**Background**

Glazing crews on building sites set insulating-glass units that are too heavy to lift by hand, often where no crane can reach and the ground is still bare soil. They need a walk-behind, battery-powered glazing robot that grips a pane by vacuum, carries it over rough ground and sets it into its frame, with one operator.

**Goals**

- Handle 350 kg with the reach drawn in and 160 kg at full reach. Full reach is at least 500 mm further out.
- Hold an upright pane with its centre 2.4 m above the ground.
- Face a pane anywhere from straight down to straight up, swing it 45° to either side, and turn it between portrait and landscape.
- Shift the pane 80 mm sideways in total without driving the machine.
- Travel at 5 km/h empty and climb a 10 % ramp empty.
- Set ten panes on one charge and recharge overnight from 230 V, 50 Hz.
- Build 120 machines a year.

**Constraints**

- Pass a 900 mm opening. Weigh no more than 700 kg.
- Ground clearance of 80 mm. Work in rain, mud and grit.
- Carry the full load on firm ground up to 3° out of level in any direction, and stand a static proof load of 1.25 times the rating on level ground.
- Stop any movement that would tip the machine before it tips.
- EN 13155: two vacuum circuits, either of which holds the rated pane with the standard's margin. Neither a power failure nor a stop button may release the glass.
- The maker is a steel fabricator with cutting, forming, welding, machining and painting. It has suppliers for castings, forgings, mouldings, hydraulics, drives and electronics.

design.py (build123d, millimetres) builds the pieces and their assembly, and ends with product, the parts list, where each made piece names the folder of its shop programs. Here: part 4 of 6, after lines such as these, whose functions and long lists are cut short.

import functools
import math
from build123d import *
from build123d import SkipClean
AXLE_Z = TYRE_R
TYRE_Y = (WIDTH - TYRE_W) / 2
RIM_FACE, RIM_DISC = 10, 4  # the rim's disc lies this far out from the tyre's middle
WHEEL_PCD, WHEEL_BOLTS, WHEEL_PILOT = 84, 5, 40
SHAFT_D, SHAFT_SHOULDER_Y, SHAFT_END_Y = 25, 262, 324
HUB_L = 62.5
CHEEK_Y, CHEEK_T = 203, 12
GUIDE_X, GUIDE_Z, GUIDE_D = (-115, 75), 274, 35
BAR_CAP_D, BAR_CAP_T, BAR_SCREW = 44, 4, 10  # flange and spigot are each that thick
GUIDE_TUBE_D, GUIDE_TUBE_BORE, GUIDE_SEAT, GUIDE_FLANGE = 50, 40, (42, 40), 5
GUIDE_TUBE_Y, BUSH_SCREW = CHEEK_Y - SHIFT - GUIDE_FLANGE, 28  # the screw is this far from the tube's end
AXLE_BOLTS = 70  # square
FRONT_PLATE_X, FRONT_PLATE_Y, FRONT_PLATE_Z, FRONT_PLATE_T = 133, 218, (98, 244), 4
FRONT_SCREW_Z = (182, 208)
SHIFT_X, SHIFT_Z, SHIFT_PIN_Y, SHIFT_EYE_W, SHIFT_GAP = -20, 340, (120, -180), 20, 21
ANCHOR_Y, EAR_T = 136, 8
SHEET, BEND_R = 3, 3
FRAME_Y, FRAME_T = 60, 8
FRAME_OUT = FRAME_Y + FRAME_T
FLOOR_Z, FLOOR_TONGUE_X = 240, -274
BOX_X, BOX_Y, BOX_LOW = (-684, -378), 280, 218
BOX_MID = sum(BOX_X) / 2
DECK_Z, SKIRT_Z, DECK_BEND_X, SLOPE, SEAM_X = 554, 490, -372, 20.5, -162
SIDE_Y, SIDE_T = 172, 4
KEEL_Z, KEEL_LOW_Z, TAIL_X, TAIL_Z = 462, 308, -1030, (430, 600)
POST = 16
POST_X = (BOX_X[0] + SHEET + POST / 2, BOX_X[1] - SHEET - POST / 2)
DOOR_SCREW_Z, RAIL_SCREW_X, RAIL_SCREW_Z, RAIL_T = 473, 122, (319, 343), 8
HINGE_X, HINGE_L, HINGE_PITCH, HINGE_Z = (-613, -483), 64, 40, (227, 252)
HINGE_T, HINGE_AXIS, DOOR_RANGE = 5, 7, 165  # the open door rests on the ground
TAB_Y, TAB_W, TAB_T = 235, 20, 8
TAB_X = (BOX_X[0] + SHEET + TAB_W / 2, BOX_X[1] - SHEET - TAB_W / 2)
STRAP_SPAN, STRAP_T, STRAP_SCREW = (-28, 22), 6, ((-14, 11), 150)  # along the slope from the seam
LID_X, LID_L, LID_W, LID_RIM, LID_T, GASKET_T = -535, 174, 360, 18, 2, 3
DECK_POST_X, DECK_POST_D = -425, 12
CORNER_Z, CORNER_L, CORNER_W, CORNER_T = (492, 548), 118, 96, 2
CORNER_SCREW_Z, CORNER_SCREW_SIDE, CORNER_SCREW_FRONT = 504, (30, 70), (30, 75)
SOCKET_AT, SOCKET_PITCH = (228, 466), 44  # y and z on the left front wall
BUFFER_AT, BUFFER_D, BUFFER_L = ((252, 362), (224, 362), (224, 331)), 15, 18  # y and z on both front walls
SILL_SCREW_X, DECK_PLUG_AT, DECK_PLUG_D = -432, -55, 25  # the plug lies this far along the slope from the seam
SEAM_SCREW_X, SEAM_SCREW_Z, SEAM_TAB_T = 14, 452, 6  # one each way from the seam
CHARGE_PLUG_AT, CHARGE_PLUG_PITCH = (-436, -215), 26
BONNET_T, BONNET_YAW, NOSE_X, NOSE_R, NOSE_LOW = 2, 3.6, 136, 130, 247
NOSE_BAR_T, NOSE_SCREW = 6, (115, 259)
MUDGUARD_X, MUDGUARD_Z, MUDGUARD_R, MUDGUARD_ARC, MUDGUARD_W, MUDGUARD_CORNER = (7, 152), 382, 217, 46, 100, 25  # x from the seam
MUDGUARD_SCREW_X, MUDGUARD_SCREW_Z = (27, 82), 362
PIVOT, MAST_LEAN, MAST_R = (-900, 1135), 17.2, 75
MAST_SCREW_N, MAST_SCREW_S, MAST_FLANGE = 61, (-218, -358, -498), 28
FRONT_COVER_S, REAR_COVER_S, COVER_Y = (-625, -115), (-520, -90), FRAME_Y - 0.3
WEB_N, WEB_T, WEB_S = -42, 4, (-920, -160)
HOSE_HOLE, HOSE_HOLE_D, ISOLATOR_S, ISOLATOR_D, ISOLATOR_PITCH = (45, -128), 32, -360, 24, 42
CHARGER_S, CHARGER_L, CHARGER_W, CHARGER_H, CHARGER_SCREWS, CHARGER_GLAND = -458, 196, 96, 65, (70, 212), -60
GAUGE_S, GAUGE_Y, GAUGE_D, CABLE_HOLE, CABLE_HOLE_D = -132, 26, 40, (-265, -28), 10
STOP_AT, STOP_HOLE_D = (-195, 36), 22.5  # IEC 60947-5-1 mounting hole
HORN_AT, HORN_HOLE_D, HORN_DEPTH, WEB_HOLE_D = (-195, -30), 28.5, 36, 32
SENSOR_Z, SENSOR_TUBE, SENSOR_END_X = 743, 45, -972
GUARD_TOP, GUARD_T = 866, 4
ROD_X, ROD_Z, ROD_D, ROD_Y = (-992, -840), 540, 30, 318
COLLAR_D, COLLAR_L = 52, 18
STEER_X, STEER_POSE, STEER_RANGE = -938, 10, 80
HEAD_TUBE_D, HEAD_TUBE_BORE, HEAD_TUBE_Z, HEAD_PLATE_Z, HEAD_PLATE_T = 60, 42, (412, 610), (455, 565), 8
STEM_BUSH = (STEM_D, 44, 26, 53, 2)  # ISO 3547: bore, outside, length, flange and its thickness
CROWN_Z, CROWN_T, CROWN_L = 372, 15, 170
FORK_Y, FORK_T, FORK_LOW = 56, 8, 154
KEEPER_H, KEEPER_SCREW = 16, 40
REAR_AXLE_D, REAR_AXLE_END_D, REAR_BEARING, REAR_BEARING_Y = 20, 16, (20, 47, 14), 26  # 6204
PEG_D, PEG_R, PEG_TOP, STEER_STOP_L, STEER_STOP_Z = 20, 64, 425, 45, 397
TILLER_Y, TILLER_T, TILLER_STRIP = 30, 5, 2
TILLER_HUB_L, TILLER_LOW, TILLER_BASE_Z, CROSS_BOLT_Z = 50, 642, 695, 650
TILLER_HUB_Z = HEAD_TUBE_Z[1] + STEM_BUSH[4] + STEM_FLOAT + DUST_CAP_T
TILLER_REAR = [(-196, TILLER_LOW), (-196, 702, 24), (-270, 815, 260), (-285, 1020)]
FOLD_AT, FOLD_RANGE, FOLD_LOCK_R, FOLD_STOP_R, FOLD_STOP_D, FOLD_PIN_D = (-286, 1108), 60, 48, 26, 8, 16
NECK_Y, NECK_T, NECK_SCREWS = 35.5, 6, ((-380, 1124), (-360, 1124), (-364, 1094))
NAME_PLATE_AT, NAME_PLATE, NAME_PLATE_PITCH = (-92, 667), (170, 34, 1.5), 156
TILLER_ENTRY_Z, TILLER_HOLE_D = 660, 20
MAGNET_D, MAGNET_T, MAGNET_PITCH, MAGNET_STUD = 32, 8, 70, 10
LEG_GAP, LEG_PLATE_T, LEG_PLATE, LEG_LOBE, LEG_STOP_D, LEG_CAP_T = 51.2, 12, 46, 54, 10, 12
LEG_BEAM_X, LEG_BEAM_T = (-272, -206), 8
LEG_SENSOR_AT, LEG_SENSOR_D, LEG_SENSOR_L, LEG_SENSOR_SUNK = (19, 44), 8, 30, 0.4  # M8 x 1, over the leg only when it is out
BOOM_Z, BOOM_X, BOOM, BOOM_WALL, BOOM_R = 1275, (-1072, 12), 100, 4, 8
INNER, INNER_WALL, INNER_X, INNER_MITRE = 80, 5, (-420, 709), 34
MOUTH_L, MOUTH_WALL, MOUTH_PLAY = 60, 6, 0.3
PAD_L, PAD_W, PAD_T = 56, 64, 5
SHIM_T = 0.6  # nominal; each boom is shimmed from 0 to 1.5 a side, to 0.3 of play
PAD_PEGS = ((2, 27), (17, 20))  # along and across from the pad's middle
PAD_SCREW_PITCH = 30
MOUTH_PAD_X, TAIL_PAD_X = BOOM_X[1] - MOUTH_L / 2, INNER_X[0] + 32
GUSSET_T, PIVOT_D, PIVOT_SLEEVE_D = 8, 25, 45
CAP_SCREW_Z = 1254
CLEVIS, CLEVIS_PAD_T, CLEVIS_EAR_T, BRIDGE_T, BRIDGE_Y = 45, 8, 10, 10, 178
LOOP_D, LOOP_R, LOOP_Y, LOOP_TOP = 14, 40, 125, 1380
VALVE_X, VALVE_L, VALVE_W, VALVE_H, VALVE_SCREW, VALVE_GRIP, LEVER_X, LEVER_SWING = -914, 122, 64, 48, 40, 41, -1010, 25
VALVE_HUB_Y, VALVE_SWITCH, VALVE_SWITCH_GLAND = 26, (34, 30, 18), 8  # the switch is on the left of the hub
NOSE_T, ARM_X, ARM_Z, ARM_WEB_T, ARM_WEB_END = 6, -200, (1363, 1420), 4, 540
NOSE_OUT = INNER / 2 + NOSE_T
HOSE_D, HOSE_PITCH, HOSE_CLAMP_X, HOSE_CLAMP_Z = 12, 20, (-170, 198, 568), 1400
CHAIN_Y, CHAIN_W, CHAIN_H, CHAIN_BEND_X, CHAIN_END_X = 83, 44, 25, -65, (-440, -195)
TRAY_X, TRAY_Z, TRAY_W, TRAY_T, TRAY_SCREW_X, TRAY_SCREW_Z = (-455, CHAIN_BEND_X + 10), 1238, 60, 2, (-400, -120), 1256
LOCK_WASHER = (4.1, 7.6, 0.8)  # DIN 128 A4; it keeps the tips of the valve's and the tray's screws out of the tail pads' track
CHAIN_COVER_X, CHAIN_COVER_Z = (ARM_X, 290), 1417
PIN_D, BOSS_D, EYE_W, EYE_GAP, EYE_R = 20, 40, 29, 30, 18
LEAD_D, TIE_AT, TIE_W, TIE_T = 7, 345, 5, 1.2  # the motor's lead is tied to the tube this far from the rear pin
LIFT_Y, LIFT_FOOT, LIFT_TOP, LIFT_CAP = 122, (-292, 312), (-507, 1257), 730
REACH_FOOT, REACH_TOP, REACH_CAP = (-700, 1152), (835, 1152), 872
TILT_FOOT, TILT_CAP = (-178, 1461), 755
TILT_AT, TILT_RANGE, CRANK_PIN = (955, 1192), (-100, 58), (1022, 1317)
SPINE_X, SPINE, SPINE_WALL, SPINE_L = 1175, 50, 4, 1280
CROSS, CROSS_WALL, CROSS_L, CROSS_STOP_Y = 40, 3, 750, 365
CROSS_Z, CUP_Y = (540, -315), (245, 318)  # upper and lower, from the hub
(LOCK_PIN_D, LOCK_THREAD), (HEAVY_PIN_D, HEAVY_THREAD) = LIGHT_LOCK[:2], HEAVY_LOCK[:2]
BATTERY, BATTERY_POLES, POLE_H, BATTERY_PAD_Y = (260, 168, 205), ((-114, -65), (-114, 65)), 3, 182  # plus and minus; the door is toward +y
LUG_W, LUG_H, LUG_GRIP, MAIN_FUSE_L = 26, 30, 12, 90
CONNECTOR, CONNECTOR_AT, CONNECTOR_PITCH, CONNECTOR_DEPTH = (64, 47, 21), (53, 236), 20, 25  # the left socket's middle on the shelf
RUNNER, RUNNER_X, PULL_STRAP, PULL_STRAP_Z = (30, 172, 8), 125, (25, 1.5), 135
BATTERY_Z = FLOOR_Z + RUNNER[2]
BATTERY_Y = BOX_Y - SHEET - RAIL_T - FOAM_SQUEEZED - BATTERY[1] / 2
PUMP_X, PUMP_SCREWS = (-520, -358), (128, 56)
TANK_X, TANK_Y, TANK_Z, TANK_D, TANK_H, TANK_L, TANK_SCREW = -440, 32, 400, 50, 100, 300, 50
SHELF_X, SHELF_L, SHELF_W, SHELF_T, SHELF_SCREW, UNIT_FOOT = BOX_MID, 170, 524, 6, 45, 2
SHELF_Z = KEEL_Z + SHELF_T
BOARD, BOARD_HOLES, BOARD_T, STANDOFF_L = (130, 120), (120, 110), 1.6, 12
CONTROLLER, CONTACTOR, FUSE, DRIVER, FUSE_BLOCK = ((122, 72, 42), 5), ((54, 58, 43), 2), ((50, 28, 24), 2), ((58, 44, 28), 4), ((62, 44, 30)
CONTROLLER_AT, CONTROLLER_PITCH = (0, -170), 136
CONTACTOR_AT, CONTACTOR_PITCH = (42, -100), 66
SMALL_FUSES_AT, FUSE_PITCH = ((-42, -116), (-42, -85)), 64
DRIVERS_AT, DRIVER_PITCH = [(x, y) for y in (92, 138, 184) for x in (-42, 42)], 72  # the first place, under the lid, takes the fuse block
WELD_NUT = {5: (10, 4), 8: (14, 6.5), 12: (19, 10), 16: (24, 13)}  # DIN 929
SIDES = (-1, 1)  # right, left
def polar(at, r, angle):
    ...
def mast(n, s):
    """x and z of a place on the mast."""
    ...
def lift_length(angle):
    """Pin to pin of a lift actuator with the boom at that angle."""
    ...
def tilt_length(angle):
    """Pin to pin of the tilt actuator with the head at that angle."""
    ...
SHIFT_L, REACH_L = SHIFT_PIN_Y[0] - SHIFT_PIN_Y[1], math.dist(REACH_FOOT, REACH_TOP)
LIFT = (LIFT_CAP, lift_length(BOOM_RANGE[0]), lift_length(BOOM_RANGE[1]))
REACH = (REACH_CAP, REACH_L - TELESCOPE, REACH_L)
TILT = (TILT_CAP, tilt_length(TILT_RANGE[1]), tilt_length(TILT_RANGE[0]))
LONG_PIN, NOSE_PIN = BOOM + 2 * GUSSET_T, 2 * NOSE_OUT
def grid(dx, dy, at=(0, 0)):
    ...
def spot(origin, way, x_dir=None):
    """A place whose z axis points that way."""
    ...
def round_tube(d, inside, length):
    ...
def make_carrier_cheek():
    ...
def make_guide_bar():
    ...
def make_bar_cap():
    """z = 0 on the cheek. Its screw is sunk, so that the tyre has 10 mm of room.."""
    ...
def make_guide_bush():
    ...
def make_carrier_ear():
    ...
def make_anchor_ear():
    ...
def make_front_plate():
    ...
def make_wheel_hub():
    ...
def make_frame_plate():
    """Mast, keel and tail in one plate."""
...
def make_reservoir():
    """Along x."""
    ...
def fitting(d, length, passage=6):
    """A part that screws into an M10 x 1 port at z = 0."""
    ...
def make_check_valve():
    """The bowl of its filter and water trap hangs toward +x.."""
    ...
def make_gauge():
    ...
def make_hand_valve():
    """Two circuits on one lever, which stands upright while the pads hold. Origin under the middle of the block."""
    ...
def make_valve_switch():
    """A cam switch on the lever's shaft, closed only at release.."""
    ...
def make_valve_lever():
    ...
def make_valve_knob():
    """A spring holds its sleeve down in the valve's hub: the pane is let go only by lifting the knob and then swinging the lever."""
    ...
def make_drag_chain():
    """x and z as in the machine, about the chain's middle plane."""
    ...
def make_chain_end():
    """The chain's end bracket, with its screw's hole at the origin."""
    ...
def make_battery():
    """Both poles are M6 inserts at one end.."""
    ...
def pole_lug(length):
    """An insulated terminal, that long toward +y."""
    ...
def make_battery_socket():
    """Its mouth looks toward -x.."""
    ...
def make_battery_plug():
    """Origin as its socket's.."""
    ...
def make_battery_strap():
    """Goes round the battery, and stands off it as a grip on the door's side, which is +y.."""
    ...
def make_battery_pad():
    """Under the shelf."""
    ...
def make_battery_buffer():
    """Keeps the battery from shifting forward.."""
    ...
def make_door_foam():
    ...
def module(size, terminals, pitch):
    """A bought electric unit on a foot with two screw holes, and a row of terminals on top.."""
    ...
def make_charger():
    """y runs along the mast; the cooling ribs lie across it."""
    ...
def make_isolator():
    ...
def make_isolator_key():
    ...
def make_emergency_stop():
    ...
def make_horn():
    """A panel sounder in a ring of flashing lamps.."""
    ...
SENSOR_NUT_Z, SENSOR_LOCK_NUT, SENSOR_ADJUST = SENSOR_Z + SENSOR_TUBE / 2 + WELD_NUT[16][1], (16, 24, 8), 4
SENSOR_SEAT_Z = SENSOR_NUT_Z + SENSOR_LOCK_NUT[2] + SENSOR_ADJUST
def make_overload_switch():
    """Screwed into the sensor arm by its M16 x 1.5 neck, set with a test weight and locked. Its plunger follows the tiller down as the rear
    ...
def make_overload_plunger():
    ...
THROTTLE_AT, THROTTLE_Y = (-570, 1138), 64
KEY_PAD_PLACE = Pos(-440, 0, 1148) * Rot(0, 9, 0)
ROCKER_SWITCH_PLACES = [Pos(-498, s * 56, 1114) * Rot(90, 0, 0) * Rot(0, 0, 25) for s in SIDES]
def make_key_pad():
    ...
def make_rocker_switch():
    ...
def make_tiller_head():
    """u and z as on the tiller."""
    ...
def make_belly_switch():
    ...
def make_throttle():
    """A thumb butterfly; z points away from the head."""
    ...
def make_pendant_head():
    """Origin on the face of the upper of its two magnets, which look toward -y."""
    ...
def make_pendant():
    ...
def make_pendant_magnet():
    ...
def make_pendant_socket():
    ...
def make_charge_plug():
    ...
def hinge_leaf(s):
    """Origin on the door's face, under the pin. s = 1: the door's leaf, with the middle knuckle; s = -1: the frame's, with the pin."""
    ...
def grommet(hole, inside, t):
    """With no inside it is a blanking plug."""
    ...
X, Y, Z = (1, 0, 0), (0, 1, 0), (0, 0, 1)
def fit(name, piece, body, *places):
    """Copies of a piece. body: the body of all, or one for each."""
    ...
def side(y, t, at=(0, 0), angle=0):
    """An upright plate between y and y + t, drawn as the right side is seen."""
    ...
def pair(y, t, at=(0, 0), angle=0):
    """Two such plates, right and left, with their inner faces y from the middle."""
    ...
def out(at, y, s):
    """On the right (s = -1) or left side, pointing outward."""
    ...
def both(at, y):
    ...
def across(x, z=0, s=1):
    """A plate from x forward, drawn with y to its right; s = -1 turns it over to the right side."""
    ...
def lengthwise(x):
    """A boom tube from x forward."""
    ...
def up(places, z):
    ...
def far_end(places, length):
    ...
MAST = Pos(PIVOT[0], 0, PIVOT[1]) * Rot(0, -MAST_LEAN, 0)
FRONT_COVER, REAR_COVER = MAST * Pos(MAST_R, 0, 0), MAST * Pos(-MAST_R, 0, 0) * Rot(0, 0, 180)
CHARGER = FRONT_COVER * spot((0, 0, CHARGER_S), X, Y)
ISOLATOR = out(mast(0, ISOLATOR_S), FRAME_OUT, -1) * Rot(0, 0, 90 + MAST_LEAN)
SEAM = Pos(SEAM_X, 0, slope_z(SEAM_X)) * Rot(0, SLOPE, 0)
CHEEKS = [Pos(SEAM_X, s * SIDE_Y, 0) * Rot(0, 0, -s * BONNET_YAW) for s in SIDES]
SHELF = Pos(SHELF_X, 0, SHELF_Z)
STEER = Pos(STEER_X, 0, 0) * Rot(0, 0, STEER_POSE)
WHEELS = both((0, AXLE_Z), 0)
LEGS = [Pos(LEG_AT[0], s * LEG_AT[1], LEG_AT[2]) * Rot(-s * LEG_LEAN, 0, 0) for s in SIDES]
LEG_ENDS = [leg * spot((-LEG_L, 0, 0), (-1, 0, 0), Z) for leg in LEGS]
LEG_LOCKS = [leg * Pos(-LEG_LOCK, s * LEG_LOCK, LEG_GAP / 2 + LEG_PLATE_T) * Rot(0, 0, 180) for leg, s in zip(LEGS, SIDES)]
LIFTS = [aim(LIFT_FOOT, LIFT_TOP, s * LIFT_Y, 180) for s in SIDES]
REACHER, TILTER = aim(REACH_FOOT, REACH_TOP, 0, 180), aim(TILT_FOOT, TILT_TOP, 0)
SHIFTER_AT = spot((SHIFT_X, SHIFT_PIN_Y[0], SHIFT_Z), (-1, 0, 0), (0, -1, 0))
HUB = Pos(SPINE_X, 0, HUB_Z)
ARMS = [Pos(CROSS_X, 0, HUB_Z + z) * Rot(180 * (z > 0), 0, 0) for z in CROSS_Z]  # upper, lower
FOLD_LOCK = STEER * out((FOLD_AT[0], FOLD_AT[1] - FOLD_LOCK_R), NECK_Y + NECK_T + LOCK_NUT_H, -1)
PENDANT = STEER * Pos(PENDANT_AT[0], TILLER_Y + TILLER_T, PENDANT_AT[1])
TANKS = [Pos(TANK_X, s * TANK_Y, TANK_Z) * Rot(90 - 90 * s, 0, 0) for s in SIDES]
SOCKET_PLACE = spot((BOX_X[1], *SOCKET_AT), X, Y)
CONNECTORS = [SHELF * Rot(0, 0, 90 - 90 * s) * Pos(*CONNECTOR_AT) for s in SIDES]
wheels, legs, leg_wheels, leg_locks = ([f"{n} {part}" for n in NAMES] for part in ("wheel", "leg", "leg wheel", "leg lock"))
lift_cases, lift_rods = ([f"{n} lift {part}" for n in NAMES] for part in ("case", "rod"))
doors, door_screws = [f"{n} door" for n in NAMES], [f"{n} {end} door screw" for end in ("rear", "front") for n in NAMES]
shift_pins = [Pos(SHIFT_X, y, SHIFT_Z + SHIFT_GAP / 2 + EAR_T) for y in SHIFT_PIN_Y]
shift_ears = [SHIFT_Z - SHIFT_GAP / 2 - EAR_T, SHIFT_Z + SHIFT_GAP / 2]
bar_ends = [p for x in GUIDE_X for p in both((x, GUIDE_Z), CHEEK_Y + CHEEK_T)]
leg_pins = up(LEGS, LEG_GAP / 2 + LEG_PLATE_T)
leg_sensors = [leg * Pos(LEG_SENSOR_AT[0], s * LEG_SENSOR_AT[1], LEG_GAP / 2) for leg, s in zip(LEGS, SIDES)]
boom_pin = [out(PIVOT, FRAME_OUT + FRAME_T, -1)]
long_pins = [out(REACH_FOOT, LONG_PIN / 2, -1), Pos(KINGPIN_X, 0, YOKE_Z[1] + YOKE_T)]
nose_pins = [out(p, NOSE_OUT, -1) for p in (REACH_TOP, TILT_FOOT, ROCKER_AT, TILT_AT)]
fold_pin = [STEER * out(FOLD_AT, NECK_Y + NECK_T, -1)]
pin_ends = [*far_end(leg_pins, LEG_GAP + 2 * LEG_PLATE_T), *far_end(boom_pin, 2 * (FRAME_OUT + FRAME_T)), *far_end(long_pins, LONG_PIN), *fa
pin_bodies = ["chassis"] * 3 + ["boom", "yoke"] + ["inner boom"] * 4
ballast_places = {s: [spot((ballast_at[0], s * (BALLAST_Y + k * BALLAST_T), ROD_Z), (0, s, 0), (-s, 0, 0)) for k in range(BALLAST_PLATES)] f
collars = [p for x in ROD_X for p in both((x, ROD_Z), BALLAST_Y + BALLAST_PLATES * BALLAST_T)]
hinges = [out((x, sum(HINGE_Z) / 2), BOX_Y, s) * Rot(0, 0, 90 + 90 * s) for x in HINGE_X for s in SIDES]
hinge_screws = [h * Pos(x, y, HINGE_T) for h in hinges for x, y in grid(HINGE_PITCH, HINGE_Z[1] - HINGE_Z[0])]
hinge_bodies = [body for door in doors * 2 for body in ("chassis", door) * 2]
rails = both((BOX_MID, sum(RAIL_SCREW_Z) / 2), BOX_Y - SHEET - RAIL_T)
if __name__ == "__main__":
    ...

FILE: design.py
    lid_screws = [Pos(x, y, DECK_Z + GASKET_T - 0.5 + LID_T) for x, y in grid(LID_L - LID_RIM, LID_W - LID_RIM, (LID_X, 0))]
    corner_side_screws = [p for x in CORNER_SCREW_SIDE for p in both((BOX_X[1] + x, CORNER_SCREW_Z), SIDE_Y + CORNER_T)]
    corner_front_screws = [spot((BOX_X[1] + CORNER_T, s * (SIDE_Y + y), CORNER_SCREW_Z), X) for y in CORNER_SCREW_FRONT for s in SIDES]
    mudguard_screws = [cheek * out((x, MUDGUARD_SCREW_Z), BONNET_T, -s) for cheek, s in zip(CHEEKS, SIDES) for x in MUDGUARD_SCREW_X]
    mast_screws = [p for e in SIDES for s in MAST_SCREW_S for p in both(mast(e * MAST_SCREW_N, s), FRAME_OUT)]
    buffer_screws = [spot((BOX_X[1], s * y, z), X) for y, z in BUFFER_AT for s in SIDES]
    sill_screws, seam_screws = both((SILL_SCREW_X, HINGE_Z[0]), BOX_Y), both((SEAM_X - SEAM_SCREW_X, SEAM_SCREW_Z), SIDE_Y)
    name_plates = [STEER * p for p in both(NAME_PLATE_AT, TILLER_Y + TILLER_T)]
    cap_screw = [spot((BOOM_X[0] - SHEET, 0, CAP_SCREW_Z), (-1, 0, 0))]
    pump_screws = [Pos(*p, FLOOR_Z + 4) for x in PUMP_X for p in grid(*PUMP_SCREWS, (x, 0))]
    charger_screws = [CHARGER * Pos(*p, 3) for p in grid(*CHARGER_SCREWS)]
    socket_screws = [SOCKET_PLACE * Pos(s * SOCKET_PITCH / 2, 0, 3) for s in SIDES]
    plug_screws = [Pos(CHARGE_PLUG_AT[0], CHARGE_PLUG_AT[1] + s * CHARGE_PLUG_PITCH / 2, DECK_Z + 16) for s in SIDES]
    spine_stops = [HUB * spot((-SPINE / 2, 0, s * SPINE_STOP_Z), (-1, 0, 0)) for s in SIDES]
    arm_stops = [arm * Pos(0, -math.copysign(1, z) * s * CROSS_STOP_Y, CROSS / 2) for arm, z in zip(ARMS, CROSS_Z) for s in SIDES]
    batteries = [Pos(BOX_MID, s * BATTERY_Y, BATTERY_Z) * Rot(0, 0, 90 - 90 * s) for s in SIDES]
    plus_poles, minus_poles = ([battery * Pos(*pole, BATTERY[2] + POLE_H) for battery in batteries] for pole in BATTERY_POLES)
    mouth_faces = [lengthwise(0) * on_face(way, 0, MOUTH_PAD_X, BOOM / 2 - BOOM_WALL - SHIM_T) for way in (0, 90, 180, 270)]
    tail_faces = [lengthwise(0) * on_face(way, 0, TAIL_PAD_X, INNER / 2) for way in (0, 90, 180, 270)]
    flush_pegs = [p for p in pad_pegs(MOUTH_PAD_X) if p[0] % 180 and abs(p[1]) == PAD_PEGS[1][1]]
    valve_hub = Pos(LEVER_X, 0, BOOM_Z + BOOM / 2 + VALVE_H / 2)
    fold_stop = [STEER * out(polar(FOLD_AT, FOLD_STOP_R, -FOLD_RANGE / 2), NECK_Y + NECK_T, 1)]
    tiller_exit = STEER * Pos(TILLER_EXIT[0], 0, TILLER_EXIT[1]) * Rot(0, -TILLER_EXIT_WAY, 0)
    tiller_entry = STEER * spot((TILLER_REAR[0][0], 0, TILLER_ENTRY_Z), (-1, 0, 0))
    rear_bearings = [STEER * p for p in both((0, AXLE_Z), REAR_BEARING_Y)]
    hose_clamps = [out((x, HOSE_CLAMP_Z), NOSE_OUT, -1) for x in HOSE_CLAMP_X]
    chain_ends = [Pos(CHAIN_SCREW_X[0], CHAIN_Y, TRAY_Z), Pos(CHAIN_SCREW_X[1], CHAIN_Y, CHAIN_COVER_Z) * Rot(180, 0, 0)]
    rear_inner, rear_outer = bearing_rings(*REAR_BEARING)
    big_washer = washer(10.5, 30, 2.5)
    valve_seats = [Pos(VALVE_X + s * VALVE_SCREW, 0, BOOM_Z + BOOM / 2 + VALVE_GRIP) for s in SIDES]
    tray_seats = [out((x, TRAY_SCREW_Z), BOOM / 2 + TRAY_T, 1) for x in TRAY_SCREW_X]

    assembly = Compound(children=[
        # Axle carrier
        *fit("Carrier cheek", make_carrier_cheek(), "carrier", *pair(CHEEK_Y, CHEEK_T, (0, AXLE_Z))),  # Carrier cheek

        *fit("Guide bar", make_guide_bar(), "carrier", *[out((x, GUIDE_Z), 0, 1) for x in GUIDE_X]),  # Guide bar
        *fit("Bar cap", make_bar_cap(), "carrier", *bar_ends),  # Bar cap
        *fit("Bar bolt", countersunk_screw(BAR_SCREW, 25), "carrier", *up(bar_ends, BAR_CAP_T - 0.3)),  # Bar bolt
        *fit("Carrier ear", make_carrier_ear(), "carrier", *[Pos(SHIFT_X, SHIFT_PIN_Y[1], z) for z in shift_ears]),  # Carrier ear
        *fit("Transaxle", make_transaxle(), "carrier", Pos(0, 0, AXLE_Z)),  # Transaxle
        *fit("Axle bolt", hex_bolt(10, 25), "carrier", *[p for at in grid(AXLE_BOLTS, AXLE_BOLTS, (0, AXLE_Z)) for p in both(at, CHEEK_Y + CHEEK_T)]),  # Axle bolt
        *fit("Front plate", make_front_plate(), "carrier", across(FRONT_PLATE_X, AXLE_Z)),  # Front plate
        *fit("Front screw", button_screw(6, 16), "carrier", *[spot((FRONT_PLATE_X + FRONT_PLATE_T, s * (CHEEK_Y + CHEEK_T / 2), z), X) for s in SIDES for z in FRONT_SCREW_Z]),  # Front screw
        *fit("Axle shaft", make_axle_shaft(), wheels, *WHEELS),  # Axle shaft
        *fit("Wheel key", make_wheel_key(), wheels, *WHEELS),  # Wheel key
        *fit("Wheel hub", make_wheel_hub(), wheels, *up(WHEELS, SHAFT_SHOULDER_Y)),  # Wheel hub
        *fit("Hub washer", big_washer, wheels, *up(WHEELS, SHAFT_SHOULDER_Y + HUB_L)),  # Hub washer
        *fit("Hub bolt", hex_bolt(10, 20), wheels, *up(WHEELS, SHAFT_SHOULDER_Y + HUB_L + 2.5)),  # Hub bolt
        *fit("Front rim", make_front_rim(), wheels, *up(WHEELS, TYRE_Y)),  # Front rim
        *fit("Front tyre", make_front_tyre(), wheels, *up(WHEELS, TYRE_Y)),  # Front tyre
        *fit("Wheel bolt", hex_bolt(10, 16), [w for w in wheels for _ in range(WHEEL_BOLTS)], *[w * p for w in up(WHEELS, TYRE_Y + RIM_FACE + RIM_DISC) for p in PolarLocations(WHEEL_PCD / 2, WHEEL_BOLTS).local_locations]),  # Wheel bolt
        *fit("Shift actuator", make_shift_actuator(), "chassis", SHIFTER_AT),  # Shift actuator
        *fit("Shift rod", make_shift_rod(), "carrier", SHIFTER_AT * Pos(SHIFT_L, 0, 0)),  # Shift rod
        *fit("Shift screw", button_screw(10, 50), ["chassis", "carrier"], *shift_pins),  # Shift screw
        *fit("Shift nut", lock_nut(10), ["chassis", "carrier"], *far_end(shift_pins, SHIFT_GAP + 2 * EAR_T)),  # Shift nut
        # Chassis weldment
        *fit("Floor", make_floor(), "chassis", Pos(BOX_MID, 0, FLOOR_Z)),  # Floor
        *fit("Frame plate", make_frame_plate(), "chassis", *pair(FRAME_Y, FRAME_T)),  # Frame plate
        *fit("Pivot doubler", make_pivot_doubler(), "chassis", *both(PIVOT, FRAME_OUT)),  # Pivot doubler
        *fit("Mast web", make_mast_web(), "chassis", MAST * across(WEB_N)),  # Mast web
        *fit("Head plate", make_head_plate(), "chassis", *[Pos(STEER_X, 0, z) for z in HEAD_PLATE_Z]),  # Head plate
        *fit("Head tube", make_head_tube(), "chassis", Pos(STEER_X, 0, HEAD_TUBE_Z[0])),  # Head tube
        *fit("Guide tube", make_guide_tube(), "chassis", *[out((x, GUIDE_Z), -GUIDE_TUBE_Y, 1) for x in GUIDE_X]),  # Guide tube
        *fit("Guide bush", make_guide_bush(), "chassis", *[p for x in GUIDE_X for p in both((x, GUIDE_Z), GUIDE_TUBE_Y)]),  # Guide bush
        *fit("Bush screw", button_screw(4, 6), "chassis", *[spot((x + GUIDE_TUBE_D / 2, s * (GUIDE_TUBE_Y - BUSH_SCREW), GUIDE_Z), X) for x in GUIDE_X for s in SIDES]),  # Bush screw
        *fit("Shift anchor", make_shift_anchor(), "chassis", side(ANCHOR_Y, EAR_T, (SHIFT_X, GUIDE_Z))),  # Shift anchor
        *fit("Anchor ear", make_anchor_ear(), "chassis", *[Pos(SHIFT_X, SHIFT_PIN_Y[0], z) * Rot(0, 0, 180) for z in shift_ears]),  # Anchor ear
        *fit("Rear wall", make_rear_wall(), "chassis", across(BOX_X[0] + SHEET, FLOOR_Z, -1), across(BOX_X[0], FLOOR_Z)),  # Rear wall
        *fit("Right front wall", make_right_front_wall(), "chassis", across(BOX_X[1], FLOOR_Z, -1)),  # Right front wall
        *fit("Left front wall", make_left_front_wall(), "chassis", across(BOX_X[1] - SHEET, FLOOR_Z)),  # Left front wall
        *fit("Side wall", make_side_wall(), "chassis", *pair(SIDE_Y - SIDE_T, SIDE_T, LIFT_FOOT)),  # Side wall
        *fit("Door post", make_door_post(), "chassis", *[Pos(x, s * (BOX_Y - SHEET - POST / 2), FLOOR_Z) for x in POST_X for s in SIDES]),  # Door post
        *fit("Deck tab", make_deck_tab(), "chassis", *[Pos(x, s * TAB_Y, DECK_Z - SHEET) for x in TAB_X for s in SIDES]),  # Deck tab
        *fit("Battery runner", make_battery_runner(), "chassis", *[Pos(BOX_MID + e * RUNNER_X, s * (BATTERY_Y - BATTERY[1] / 2 - 12), FLOOR_Z) * Rot(0, 0, 90 - 90 * s) for s in SIDES for e in SIDES]),  # Battery runner
        *fit("Battery stop", make_battery_stop(), "chassis", *[Pos(BOX_MID, s * (BATTERY_Y - BATTERY[1] / 2), BATTERY_Z) * Rot(0, 0, 90 - 90 * s) for s in SIDES]),  # Battery stop
        *fit("Bonnet strap", make_bonnet_strap(), "chassis", SEAM * Pos(0, 0, -SHEET)),  # Bonnet strap
        *fit("Seam tab", make_seam_tab(), "chassis", CHEEKS[0] * side(BONNET_T, SEAM_TAB_T), CHEEKS[1] * side(-BONNET_T - SEAM_TAB_T, SEAM_TAB_T)),  # Seam tab
        *fit("Nose bar", make_nose_bar(), "chassis", across(NOSE_X - BONNET_T - NOSE_BAR_T, NOSE_SCREW[1])),  # Nose bar
        *fit("Keel boss", make_keel_boss(), "chassis", *both(LIFT_FOOT, FRAME_OUT)),  # Keel boss
        *fit("Wall boss", make_wall_boss(), "chassis", *both(LIFT_FOOT, LIFT_Y + EYE_GAP / 2)),  # Wall boss
        *fit("Ballast rod", make_ballast_rod(), "chassis", *[out((x, ROD_Z), -ROD_Y, 1) for x in ROD_X]),  # Ballast rod
        *fit("Ballast spacer", make_ballast_spacer(), "chassis", *[p for x in ROD_X for p in both((x, ROD_Z), FRAME_OUT)]),  # Ballast spacer
        *fit("Leg beam", make_leg_beam(), "chassis", *[across(x, FLOOR_Z) for x in LEG_BEAM_X]),  # Leg beam
        *fit("Leg plate", make_leg_plate(), "chassis", *[leg * Pos(0, 0, z + LEG_PLATE_T * (s < 0)) * Rot(180 * (s < 0), 0, 0) for leg, s in zip(LEGS, SIDES) for z in (-LEG_GAP / 2 - LEG_PLATE_T, LEG_GAP / 2)]),  # Leg plate
        *fit("Leg stop", make_leg_stop(), "chassis", *[leg * Pos(e * LEG_STOP, e * s * LEG_STOP, -LEG_STOP_L / 2) for leg, s in zip(LEGS, SIDES) for e in SIDES]),  # Leg stop
        # Stabiliser legs
        *fit("Leg tube", make_leg_tube(), legs, *[leg * spot((0, 0, 0), (-1, 0, 0), Z) for leg in LEGS]),  # Leg tube
        *fit("Leg cap", make_leg_cap(), legs, *LEG_ENDS),  # Leg cap
        *fit("Leg wheel", make_leg_wheel(), leg_wheels, *up(LEG_ENDS, LEG_CAP_T + 1)),  # Leg wheel
        *fit("Leg axle", shoulder_screw(16, 30), legs, *up(LEG_ENDS, LEG_CAP_T + 30)),  # Leg axle
        *fit("Leg pin", make_leg_pin(), "chassis", *leg_pins),  # Leg pin
        *fit("Leg plunger", plunger_body(*LEG_PLUNGER), "chassis", *LEG_LOCKS),  # Leg plunger
        *fit("Leg plunger pin", plunger_pin(*LEG_PLUNGER, "lever"), leg_locks, *LEG_LOCKS),  # Leg plunger pin
        *fit("Leg sensor", round_tube(LEG_SENSOR_D, 0, LEG_SENSOR_L), "chassis", *up(leg_sensors, LEG_SENSOR_SUNK)),  # Leg sensor
        *fit("Leg sensor nut", thin_nut(LEG_SENSOR_D, 13, 4), "chassis", *up(leg_sensors, LEG_PLATE_T)),  # Leg sensor nut
        # Covers
        *fit("Right deck", make_right_deck(), "chassis", Pos(0, 0, DECK_Z)),  # Right deck
        *fit("Left deck", make_left_deck(), "chassis", Pos(0, 0, DECK_Z)),  # Left deck
        *fit("Slope cover", make_slope_cover(), "chassis", Pos(DECK_BEND_X, 0, DECK_Z)),  # Slope cover
        *fit("Slot trim", make_slot_trim(), "chassis", *[SEAM * Pos(0, s * LIFT_Y, 0) for s in SIDES]),  # Slot trim
        *fit("Deck post", make_deck_post(), "chassis", Pos(DECK_POST_X, 0, SHELF_Z)),  # Deck post
        *fit("Post screw", button_screw(5, 14), "chassis", spot((DECK_POST_X, 0, KEEL_Z), (0, 0, -1)), Pos(DECK_POST_X, 0, DECK_Z)),  # Post screw
        *fit("Deck screw", button_screw(5, 10), "chassis", *[Pos(x, s * TAB_Y, DECK_Z) for x in TAB_X for s in SIDES], *[SEAM * Pos(STRAP_SCREW[0][0], s * STRAP_SCREW[1], 0) for s in SIDES]),  # Deck screw
        *fit("Deck plug", grommet(DECK_PLUG_D, 0, SHEET), "chassis", SEAM * Pos(DECK_PLUG_AT, 0, -SHEET)),  # Deck plug
        *fit("Lid gasket", make_lid_gasket(), "chassis", Pos(LID_X, 0, DECK_Z)),  # Lid gasket
        *fit("Lid", make_lid(), "chassis", Pos(LID_X, 0, DECK_Z + GASKET_T - 0.5)),  # Lid
        *fit("Lid screw", button_screw(5, 12), "chassis", *lid_screws),  # Lid screw
        *fit("Lid nut", weld_nut(5), "chassis", *far_end(lid_screws, LID_T + GASKET_T - 0.5 + SHEET)),  # Lid nut
        *fit("Door", make_door(), doors, *pair(BOX_Y - SHEET, SHEET, (BOX_MID, FLOOR_Z))),  # Door
        *fit("Door screw", button_screw(6, 16), door_screws, *[p for x in POST_X for p in both((x, DOOR_SCREW_Z), BOX_Y)]),  # Door screw
        *fit("Door rail", make_door_rail(), doors, *rails),  # Door rail
        *fit("Door foam", make_door_foam(), doors, *rails),  # Door foam
        *fit("Rail screw", button_screw(5, 10), [door for door in doors for _ in range(4)], *[out((BOX_MID + e * RAIL_SCREW_X, z), BOX_Y, s) for s in SIDES for e in SIDES for z in RAIL_SCREW_Z]),  # Rail screw
        *fit("Frame leaf", hinge_leaf(-1), "chassis", *hinges),  # Frame leaf
        *fit("Door leaf", hinge_leaf(1), doors * 2, *hinges),  # Door leaf
        *fit("Hinge screw", button_screw(5, 16), hinge_bodies, *hinge_screws),  # Hinge screw
        *fit("Hinge nut", lock_nut(5), hinge_bodies, *far_end(hinge_screws, HINGE_T + SHEET)),  # Hinge nut
        *fit("Right corner bracket", make_right_corner_bracket(), "chassis", Pos(BOX_X[1], -SIDE_Y, 0)),  # Right corner bracket
        *fit("Left corner bracket", make_left_corner_bracket(), "chassis", Pos(BOX_X[1], SIDE_Y, 0)),  # Left corner bracket
        *fit("Corner screw", button_screw(5, 14), "chassis", *corner_side_screws, *corner_front_screws),  # Corner screw
        *fit("Corner nut", lock_nut(5), "chassis", *far_end(corner_side_screws, CORNER_T + SIDE_T), *far_end(corner_front_screws, CORNER_T + SHEET)),  # Corner nut
        *fit("Panel screw", button_screw(5, 12), "chassis", *sill_screws, *seam_screws),  # Panel screw
        *fit("Panel nut", lock_nut(5), "chassis", *far_end(sill_screws, SHEET), *far_end(seam_screws, SIDE_T)),  # Panel nut
        *fit("Bonnet top", make_bonnet_top(), "chassis", Pos(0, 0, 0)),  # Bonnet top
        *fit("Bonnet cheek", make_bonnet_cheek(), "chassis", CHEEKS[0] * side(0, BONNET_T), CHEEKS[1] * side(-BONNET_T, BONNET_T)),  # Bonnet cheek
        *fit("Right mudguard", make_right_mudguard(), "chassis", CHEEKS[0] * Pos(0, 0, MUDGUARD_Z)),  # Right mudguard
        *fit("Left mudguard", make_left_mudguard(), "chassis", CHEEKS[1] * Pos(0, 0, MUDGUARD_Z)),  # Left mudguard
        *fit("Mudguard screw", button_screw(5, 12), "chassis", *mudguard_screws),  # Mudguard screw
        *fit("Mudguard nut", lock_nut(5), "chassis", *far_end(mudguard_screws, BONNET_T + SHEET)),  # Mudguard nut
        *fit("Bonnet screw", button_screw(5, 8), "chassis", *[SEAM * Pos(STRAP_SCREW[0][1], s * STRAP_SCREW[1], BONNET_T - SHEET) for s in SIDES]),  # Bonnet screw
        *fit("Nose screw", button_screw(6, 8), "chassis", *[spot((NOSE_X, s * NOSE_SCREW[0], NOSE_SCREW[1]), X) for s in SIDES]),  # Nose screw
        *fit("Brow screw", button_screw(4, 10), "chassis", *BROW_SCREWS),  # Brow screw
        *fit("Brow nut", lock_nut(4), "chassis", *far_end(BROW_SCREWS, BONNET_T + 0.05)),  # Brow nut
        *fit("Cheek screw", button_screw(5, 8), "chassis", *[cheek * out((SEAM_SCREW_X, SEAM_SCREW_Z), 0, s) for cheek, s in zip(CHEEKS, SIDES)]),  # Cheek screw
        *fit("Mast front cover", make_mast_front_cover(), "chassis", FRONT_COVER),  # Mast front cover
        *fit("Mast trim", make_mast_trim(), "chassis", FRONT_COVER * Pos(-SHEET / 2, 0, FRONT_COVER_S[1])),  # Mast trim
        *fit("Mast rear cover", make_mast_rear_cover(), "chassis", REAR_COVER),  # Mast rear cover
        *fit("Mast screw", button_screw(5, 16), "chassis", *mast_screws),  # Mast screw
        *fit("Mast nut", weld_nut(5), "chassis", *far_end(mast_screws, FRAME_OUT - COVER_Y + SHEET)),  # Mast nut
        *fit("Sensor arm", make_sensor_arm(), "chassis", spot((SENSOR_END_X, 0, SENSOR_Z), X, Z)),  # Sensor arm
        *fit("Sensor nut", weld_nut(16), "chassis", Pos(STEER_X, 0, SENSOR_Z + SENSOR_TUBE / 2)),  # Sensor nut
        *fit("Switch guard", make_switch_guard(), "chassis", across(SENSOR_END_X - GUARD_T, SENSOR_Z)),  # Switch guard
        *fit("Hose grommet", grommet(HOSE_HOLE_D, 22, FRAME_T), "chassis", *both(mast(*HOSE_HOLE), FRAME_Y)),  # Hose grommet
        *fit("Cable grommet", grommet(CABLE_HOLE_D, 5, SHEET), "chassis", REAR_COVER * spot((-SHEET, -CABLE_HOLE[1], CABLE_HOLE[0]), X)),  # Cable grommet
        # Ballast
        *fit("Right inner ballast", make_right_inner_ballast(), "chassis", ballast_places[-1][0]),  # Right inner ballast
        *fit("Right ballast", make_right_ballast(), "chassis", *ballast_places[-1][1:]),  # Right ballast
        *fit("Left inner ballast", make_left_inner_ballast(), "chassis", ballast_places[1][0]),  # Left inner ballast
        *fit("Left ballast", make_left_ballast(), "chassis", *ballast_places[1][1:]),  # Left ballast
        *fit("Ballast collar", make_ballast_collar(), "chassis", *collars),  # Ballast collar
        *fit("Collar screw", set_screw(8, 12), "chassis", *[c * spot((ROD_D / 2 + 12, 0, COLLAR_L / 2), X) for c in collars]),  # Collar screw
        # Supply, control and vacuum
        *fit("Battery", make_battery(), "chassis", *batteries),  # Battery
        *fit("Battery strap", make_battery_strap(), "chassis", *up(batteries, PULL_STRAP_Z)),  # Battery strap
        *fit("Main fuse", pole_lug(MAIN_FUSE_L), "chassis", *plus_poles),  # Main fuse
        *fit("Pole lug", pole_lug(LUG_W), "chassis", *minus_poles),  # Pole lug
        *fit("Pole screw", socket_screw(6, 20), "chassis", *up(plus_poles + minus_poles, LUG_GRIP)),  # Pole screw
        *fit("Battery plug", make_battery_plug(), "chassis", *CONNECTORS),  # Battery plug
        *fit("Battery socket", make_battery_socket(), "chassis", *CONNECTORS),  # Battery socket
        *fit("Connector screw", button_screw(4, 25), "chassis", *[SHELF * Pos(*p, CONNECTOR[2]) for p in CONNECTOR_SCREWS]),  # Connector screw
        *fit("Battery buffer", make_battery_buffer(), "chassis", *far_end(buffer_screws, SHEET)),  # Battery buffer
        *fit("Buffer screw", button_screw(5, 10), "chassis", *buffer_screws),  # Buffer screw
        *fit("Control shelf", make_control_shelf(), "chassis", Pos(SHELF_X, 0, KEEL_Z)),  # Control shelf
        *fit("Battery pad", make_battery_pad(), "chassis", *[Pos(SHELF_X, s * BATTERY_PAD_Y, KEEL_Z) for s in SIDES]),  # Battery pad
        *fit("Shelf screw", button_screw(4, 12), "chassis", *[SHELF * Pos(*p) for p in grid(2 * SHELF_SCREW, 2 * FRAME_Y + FRAME_T)]),  # Shelf screw
        *fit("Standoff", washer(3, 4.2, STANDOFF_L), "chassis", *[SHELF * Pos(*p, -SHELF_T) for p in grid(*BOARD_HOLES)]),  # Standoff
        *fit("Logic board", make_logic_board(), "chassis", SHELF * Pos(0, 0, STANDOFF_L - SHELF_T)),  # Logic board
        *fit("Board screw", button_screw(3, 6), "chassis", *[SHELF * Pos(*p, STANDOFF_L - SHELF_T + BOARD_T) for p in grid(*BOARD_HOLES)]),  # Board screw
        *fit("Traction controller", module(*CONTROLLER, CONTROLLER_PITCH), "chassis", SHELF * Pos(*CONTROLLER_AT)),  # Traction controller
        *fit("Contactor", module(*CONTACTOR, CONTACTOR_PITCH), "chassis", SHELF * Pos(*CONTACTOR_AT)),  # Contactor
        *fit("Small fuse", module(*FUSE, FUSE_PITCH), "chassis", *[SHELF * Pos(*p) for p in SMALL_FUSES_AT]),  # Small fuse
        *fit("Actuator driver", module(*DRIVER, DRIVER_PITCH), "chassis", *[SHELF * Pos(*p) for p in DRIVERS_AT[1:]]),  # Actuator driver
        *fit("Fuse block", module(*FUSE_BLOCK, DRIVER_PITCH), "chassis", SHELF * Pos(*DRIVERS_AT[0])),  # Fuse block
        *fit("Unit screw", button_screw(4, 8), "chassis", *[SHELF * Pos(*p, UNIT_FOOT) for p in SHELF_SCREWS]),  # Unit screw
        *fit("Vacuum pump", make_vacuum_pump(), "chassis", *[Pos(x, 0, FLOOR_Z) for x in PUMP_X]),  # Vacuum pump
        *fit("Pump screw", button_screw(4, 12), "chassis", *pump_screws),  # Pump screw
        *fit("Pump nut", lock_nut(4), "chassis", *far_end(pump_screws, 4 + SHEET)),  # Pump nut
        *fit("Reservoir", make_reservoir(), "chassis", *TANKS),  # Reservoir
        *fit("Reservoir screw", button_screw(6, 16), "chassis", *[out((TANK_X + e * TANK_SCREW, TANK_Z), FRAME_OUT, s) for s in SIDES for e in SIDES]),  # Reservoir screw
        *fit("Vacuum switch", fitting(24, 52, 0), "chassis", *[spot((TANK_X + TANK_L / 2, s * TANK_Y, TANK_Z + 12.5), X) for s in SIDES]),  # Vacuum switch
        *fit("Check valve", make_check_valve(), "chassis", *[spot((TANK_X + TANK_L / 2, s * TANK_Y, TANK_Z - 12.5), X, (0, 0, -1)) for s in SIDES]),  # Check valve
        *fit("Vacuum gauge", make_gauge(), "chassis", *[REAR_COVER * spot((0, s * GAUGE_Y, GAUGE_S), X) for s in SIDES]),  # Vacuum gauge
        *fit("Emergency stop", make_emergency_stop(), "chassis", REAR_COVER * spot((0, -STOP_AT[1], STOP_AT[0]), X)),  # Emergency stop
        *fit("Horn", make_horn(), "chassis", REAR_COVER * spot((0, -HORN_AT[1], HORN_AT[0]), X)),  # Horn
        *fit("Overload switch", make_overload_switch(), "chassis", Pos(STEER_X, 0, SENSOR_SEAT_Z)),  # Overload switch
        *fit("Overload plunger", make_overload_plunger(), "overload plunger", Pos(STEER_X, 0, SENSOR_SEAT_Z)),  # Overload plunger
        *fit("Switch lock nut", thin_nut(*SENSOR_LOCK_NUT), "chassis", Pos(STEER_X, 0, SENSOR_NUT_Z)),  # Switch lock nut
        *fit("Charger", make_charger(), "chassis", CHARGER),  # Charger
        *fit("Charger screw", button_screw(4, 12), "chassis", *charger_screws),  # Charger screw
        *fit("Charger nut", lock_nut(4), "chassis", *far_end(charger_screws, 3 + SHEET)),  # Charger nut
        *fit("Isolator", make_isolator(), "chassis", ISOLATOR),  # Isolator
        *fit("Isolator key", make_isolator_key(), "chassis", ISOLATOR),  # Isolator key
        *fit("Isolator screw", button_screw(5, 12), "chassis", *[ISOLATOR * Pos(s * ISOLATOR_PITCH / 2, 0, 4) for s in SIDES]),  # Isolator screw
        *fit("Pendant socket", make_pendant_socket(), "chassis", SOCKET_PLACE),  # Pendant socket
        *fit("Socket screw", button_screw(4, 12), "chassis", *socket_screws),  # Socket screw
        *fit("Socket nut", lock_nut(4), "chassis", *far_end(socket_screws, 3 + SHEET)),  # Socket nut
        *fit("Charge plug", make_charge_plug(), "chassis", Pos(*CHARGE_PLUG_AT, DECK_Z)),  # Charge plug
        *fit("Plug screw", button_screw(4, 25), "chassis", *plug_screws),  # Plug screw
        *fit("Plug nut", lock_nut(4), "chassis", *far_end(plug_screws, 16 + SHEET)),  # Plug nut
        # Fork and rear wheel
        *fit("Stem bush", flanged_bush(*STEM_BUSH), "chassis", *[spot((STEER_X, 0, z), (0, 0, s)) for z, s in zip(HEAD_TUBE_Z, SIDES)]),  # Stem bush
        *fit("Fork crown", make_fork_crown(), "fork", STEER * Pos(0, 0, CROWN_Z)),  # Fork crown
        *fit("Fork leg", make_fork_leg(), "fork", *[STEER * p for p in pair(FORK_Y, FORK_T, (0, AXLE_Z))]),  # Fork leg
        *fit("Steering stem", make_steering_stem(), "fork", STEER * Pos(0, 0, CROWN_Z)),  # Steering stem
        *fit("Steering peg", make_steering_peg(), "fork", STEER * Pos(-PEG_R, 0, CROWN_Z)),  # Steering peg
        *fit("Stem collar", make_stem_collar(), "fork", STEER * Pos(0, 0, CROWN_Z + CROWN_T)),  # Stem collar
        *fit("Dust cap", make_dust_cap(), "fork", STEER * Pos(0, 0, TILLER_HUB_Z)),  # Dust cap
        *fit("Thrust washer", make_thrust_washer(), "fork", STEER * Pos(0, 0, CROWN_Z + CROWN_T)),  # Thrust washer
        *fit("Stem spring", make_stem_spring(), "chassis", Pos(STEER_X, 0, STEM_SPRING_Z[0])),  # Stem spring
        *fit("Axle keeper", make_axle_keeper(), "fork", *[STEER * p for p in pair(FORK_Y, FORK_T, (0, AXLE_Z))]),  # Axle keeper

        *fit("Keeper screw", socket_screw(4, 25), "fork", *[STEER * spot((e * KEEPER_SCREW, s * (FORK_Y + FORK_T / 2), FORK_LOW - KEEPER_H), (0, 0, -1)) for s in SIDES for e in SIDES]),  # Keeper screw
        *fit("Rear axle", make_rear_axle(), "fork", STEER * out((0, AXLE_Z), 0, 1)),  # Rear axle
        *fit("Axle spacer", make_axle_spacer(), "fork", *up(rear_bearings, REAR_BEARING[2])),  # Axle spacer
        *fit("Distance tube", make_distance_tube(), "fork", STEER * out((0, AXLE_Z), -REAR_BEARING_Y, 1)),  # Distance tube
        *fit("Wheel bearing inner", rear_inner, "fork", *rear_bearings),  # Wheel bearing inner
        *fit("Wheel bearing outer", rear_outer, "rear wheel", *rear_bearings),  # Wheel bearing outer
        *fit("Rear rim", make_rear_rim(), "rear wheel", STEER * out((0, AXLE_Z), 0, 1)),  # Rear rim
        *fit("Rear tyre", make_rear_tyre(), "rear wheel", STEER * out((0, AXLE_Z), 0, 1)),  # Rear tyre
        # Tiller
        *fit("Tiller hub", make_tiller_hub(), "fork", STEER * Pos(0, 0, TILLER_HUB_Z)),  # Tiller hub
        *fit("Cross bolt", hex_bolt(10, 50), "fork", STEER * spot((TILLER_HUB_L / 2, 0, CROSS_BOLT_Z), X)),  # Cross bolt
        *fit("Tiller side", make_tiller_side(), "fork", *[STEER * p for p in pair(TILLER_Y, TILLER_T, (0, TILLER_LOW))]),  # Tiller side
        *fit("Tiller front", make_tiller_front(), "fork", STEER * side(-TILLER_Y, 2 * TILLER_Y, (0, TILLER_LOW))),  # Tiller front
        *fit("Tiller back", make_tiller_back(), "fork", STEER * side(-TILLER_Y, 2 * TILLER_Y, (0, TILLER_LOW))),  # Tiller back
        *fit("Tiller grommet", grommet(TILLER_HOLE_D, 10, TILLER_STRIP), "fork", *up([tiller_exit, tiller_entry], -TILLER_STRIP)),  # Tiller grommet
        *fit("Name plate", make_name_plate(), "fork", *name_plates),  # Name plate
        *fit("Name plate screw", button_screw(3, 6), "fork", *[p * Pos(s * NAME_PLATE_PITCH / 2, 0, NAME_PLATE[2]) for p in name_plates for s in SIDES]),  # Name plate screw
        *fit("Right neck plate", make_right_neck_plate(), "handle", STEER * pair(NECK_Y, NECK_T, FOLD_AT)[0]),  # Right neck plate
        *fit("Left neck plate", make_left_neck_plate(), "handle", STEER * pair(NECK_Y, NECK_T, FOLD_AT)[1]),  # Left neck plate
        *fit("Neck screw", button_screw(6, 20), "handle", *[STEER * p for at in NECK_SCREWS for p in both(at, NECK_Y + NECK_T)]),  # Neck screw
        *fit("Fold pin", make_fold_pin(), "handle", *fold_pin),  # Fold pin
        *fit("Fold washer", washer(8.4, 24, 2), "handle", *far_end(fold_pin, 2 * (NECK_Y + NECK_T))),  # Fold washer
        *fit("Fold screw", button_screw(8, 16), "handle", *up(far_end(fold_pin, 2 * (NECK_Y + NECK_T)), 2)),  # Fold screw
        *fit("Fold stop nut", weld_nut(FOLD_STOP_D), "handle", *fold_stop),  # Fold stop nut
        *fit("Fold stop", button_screw(FOLD_STOP_D, 20), "handle", *up(fold_stop, WELD_NUT[FOLD_STOP_D][1])),  # Fold stop
        *fit("Fold plunger nut", weld_nut(LOCK_THREAD), "handle", FOLD_LOCK * Pos(0, 0, -LOCK_NUT_H)),  # Fold plunger nut
        *fit("Fold plunger", plunger_body(*FOLD_PLUNGER), "handle", FOLD_LOCK),  # Fold plunger
        *fit("Fold plunger pin", plunger_pin(*FOLD_PLUNGER, "ball"), "fold lock", FOLD_LOCK),  # Fold plunger pin
        *fit("Tiller head", make_tiller_head(), "handle", STEER),  # Tiller head
        *fit("Belly switch", make_belly_switch(), "handle", STEER),  # Belly switch
        *fit("Key pad", make_key_pad(), "handle", STEER * KEY_PAD_PLACE),  # Key pad
        *fit("Rocker switch", make_rocker_switch(), "handle", *[STEER * p for p in ROCKER_SWITCH_PLACES]),  # Rocker switch
        *fit("Throttle", make_throttle(), "handle", *[STEER * out(THROTTLE_AT, THROTTLE_Y, s) for s in SIDES]),  # Throttle
        *fit("Pendant head", make_pendant_head(), "fork", PENDANT),  # Pendant head
        *fit("Pendant", make_pendant(), "fork", PENDANT),  # Pendant
        *fit("Pendant magnet", make_pendant_magnet(), "fork", *[PENDANT * spot((0, MAGNET_T, z), (0, -1, 0)) for z in (0, -MAGNET_PITCH)]),  # Pendant magnet
        # Outer boom
        *fit("Boom tube", make_boom_tube(), "boom", lengthwise(BOOM_X[0])),  # Boom tube
        *fit("Boom mouth", make_boom_mouth(), "boom", *[lengthwise(BOOM_X[1] - MOUTH_L) * Rot(0, 0, a) for a in (0, 180)]),  # Boom mouth
        *fit("Boom cap", make_boom_cap(), "boom", lengthwise(BOOM_X[0] - SHEET)),  # Boom cap
        *fit("Cap screw", button_screw(8, 12), "boom", *cap_screw),  # Cap screw
        *fit("Cap nut", weld_nut(8), "boom", *far_end(cap_screw, SHEET)),  # Cap nut
        *fit("Boom gusset", make_boom_gusset(), "boom", *pair(BOOM / 2, GUSSET_T, PIVOT)),  # Boom gusset
        *fit("Pivot sleeve", make_pivot_sleeve(), "boom", out(PIVOT, -LONG_PIN / 2, 1)),  # Pivot sleeve
        *fit("Pivot bush", flanged_bush(PIVOT_D, 28, 26.5, 35, 1.5), "boom", *both(PIVOT, LONG_PIN / 2)),  # Pivot bush
        *fit("Gusset boss", make_gusset_boss(), "boom", *both(REACH_FOOT, EYE_GAP / 2)),  # Gusset boss
        *fit("Clevis pad", make_clevis_pad(), "boom", *both((LIFT_TOP[0], BOOM_Z - 4), BOOM / 2)),  # Clevis pad
        *fit("Clevis block", make_clevis_block(), "boom", *both(LIFT_TOP, CLEVIS_Y)),  # Clevis block
        *fit("Clevis ear", make_clevis_ear(), "boom", *pair(LIFT_Y + EYE_GAP / 2, CLEVIS_EAR_T, LIFT_TOP)),  # Clevis ear
        *fit("Clevis bridge", make_clevis_bridge(), "boom", *[Pos(LIFT_TOP[0], s * CLEVIS_Y, LOOP_FOOT_Z - BRIDGE_T) * Rot(0, 0, 90 - 90 * s) for s in SIDES]),  # Clevis bridge
        *fit("Lifting eye", make_lifting_eye(), "boom", *[Pos(LIFT_TOP[0], s * LOOP_Y, LOOP_FOOT_Z) for s in SIDES]),  # Lifting eye
        *fit("Mouth pad", make_mouth_pad(), "boom", *up(mouth_faces, -PAD_T)),  # Mouth pad
        *fit("Pad shim", make_pad_shim(), ["boom"] * 4 + ["inner boom"] * 4, *mouth_faces, *tail_faces),  # Pad shim
        *fit("Mouth screw", button_screw(6, 14), "boom", *[lengthwise(0) * on_face(*p, BOOM / 2 + MOUTH_WALL + MOUTH_PLAY * (p[0] % 180 > 0)) for p in pad_pegs(MOUTH_PAD_X) if p not in flush_pegs]),  # Mouth screw
        *fit("Mouth peg", set_screw(6, 16), "boom", *[lengthwise(0) * on_face(*p, INNER / 2 + 1.5 + 16) for p in flush_pegs]),  # Mouth peg
        *fit("Hand valve", make_hand_valve(), "boom", Pos(VALVE_X, 0, BOOM_Z + BOOM / 2)),  # Hand valve
        *fit("Valve switch", make_valve_switch(), "boom", valve_hub * out((0, 0), VALVE_HUB_Y, 1)),  # Valve switch
        *fit("Valve lever", make_valve_lever(), "valve lever", valve_hub),  # Valve lever
        *fit("Valve knob", make_valve_knob(), "valve lock", valve_hub),  # Valve knob
        *fit("Valve washer", washer(*LOCK_WASHER), "boom", *valve_seats),  # Valve washer
        *fit("Valve screw", socket_screw(4, 45), "boom", *up(valve_seats, LOCK_WASHER[2])),  # Valve screw
        *fit("Chain tray", make_chain_tray(), "boom", Pos(0, BOOM / 2, TRAY_Z)),  # Chain tray
        *fit("Tray washer", washer(*LOCK_WASHER), "boom", *tray_seats),  # Tray washer
        *fit("Tray screw", button_screw(4, 6), "boom", *up(tray_seats, LOCK_WASHER[2])),  # Tray screw
        *fit("Drag chain", make_drag_chain(), "boom", Pos(0, CHAIN_Y, 0)),  # Drag chain
        *fit("Chain end", make_chain_end(), ["boom", "inner boom"], *chain_ends),  # Chain end
        *fit("Chain screw", button_screw(4, 6), ["boom", "inner boom"], *far_end(chain_ends, TRAY_T)),  # Chain screw
        # Pins
        *fit("Boom pin", make_boom_pin(), "chassis", *boom_pin),  # Boom pin
        *fit("Long pin", make_long_pin(), ["boom", "yoke"], *long_pins),  # Long pin
        *fit("Nose pin", make_nose_pin(), "inner boom", *nose_pins),  # Nose pin
        *fit("Pin washer", big_washer, pin_bodies, *pin_ends),  # Pin washer
        *fit("Pin screw", button_screw(10, 20), pin_bodies, *up(pin_ends, 2.5)),  # Pin screw
        # Actuators
        *fit("Lift motor", make_actuator_motor(), lift_cases, *LIFTS),  # Lift motor
        *fit("Lift tube", actuator_tube(*LIFT), lift_cases, *LIFTS),  # Lift tube
        *fit("Lift cap", make_actuator_cap(), lift_cases, *[p * Pos(LIFT_CAP, 0, 0) for p in LIFTS]),  # Lift cap
        *fit("Lift rod", actuator_rod(*LIFT), lift_rods, *[p * Pos(lift_length(0), 0, 0) for p in LIFTS]),  # Lift rod
        *fit("Foot screw", shoulder_screw(PIN_D, FOOT_SCREW_L), "chassis", *both(LIFT_FOOT, LIFT_Y + EYE_GAP / 2 + FOOT_BOSS_L)),  # Foot screw
        *fit("Clevis screw", shoulder_screw(PIN_D, CLEVIS_SCREW_L), "boom", *both(LIFT_TOP, LIFT_Y + EYE_GAP / 2 + CLEVIS_EAR_T)),  # Clevis screw
        *fit("Telescope motor", make_actuator_motor(), "boom", REACHER),  # Telescope motor
        *fit("Telescope tube", actuator_tube(*REACH), "boom", REACHER),  # Telescope tube
        *fit("Telescope cap", make_actuator_cap(), "boom", REACHER * Pos(REACH_CAP, 0, 0)),  # Telescope cap
        *fit("Telescope rod", actuator_rod(*REACH), "inner boom", REACHER * Pos(REACH_L, 0, 0)),  # Telescope rod
        *fit("Tilt motor", make_actuator_motor(), "tilt case", TILTER),  # Tilt motor
        *fit("Tilt tube", actuator_tube(*TILT), "tilt case", TILTER),  # Tilt tube
        *fit("Tilt cap", make_actuator_cap(), "tilt case", TILTER * Pos(TILT_CAP, 0, 0)),  # Tilt cap
        *fit("Tilt rod", actuator_rod(*TILT), "tilt rod", TILTER * Pos(tilt_length(0), 0, 0)),  # Tilt rod
        *fit("Cable tie", make_cable_tie(), ["boom", "tilt case"], REACHER * Pos(TIE_AT, 0, 0) * Rot(180, 0, 0), TILTER * Pos(TIE_AT, 0, 0)),  # Cable tie
        # Inner boom
        *fit("Inner tube", make_inner_tube(), "inner boom", lengthwise(INNER_X[0])),  # Inner tube
        *fit("Tail pad", make_tail_pad(), "inner boom", *up(tail_faces, SHIM_T)),  # Tail pad
        *fit("Pad screw", countersunk_screw(5, 10), "inner boom", *[lengthwise(0) * on_face(way, 0, TAIL_PAD_X + s * PAD_SCREW_PITCH / 2, INNER / 2 + SHIM_T + PAD_T - 0.6) for way in (0, 90, 180, 270) for s in SIDES]),  # Pad screw
        *fit("Nose plate", make_nose_plate(), "inner boom", *pair(INNER / 2, NOSE_T, TILT_AT)),  # Nose plate
        *fit("Arm web", make_arm_web(), "inner boom", Pos((ARM_X + 20 + ARM_WEB_END) / 2, 0, ARM_Z[0])),  # Arm web
        *fit("Nose boss", make_nose_boss(), "inner boom", *both(REACH_TOP, EYE_GAP / 2), *both(TILT_FOOT, EYE_GAP / 2)),  # Nose boss
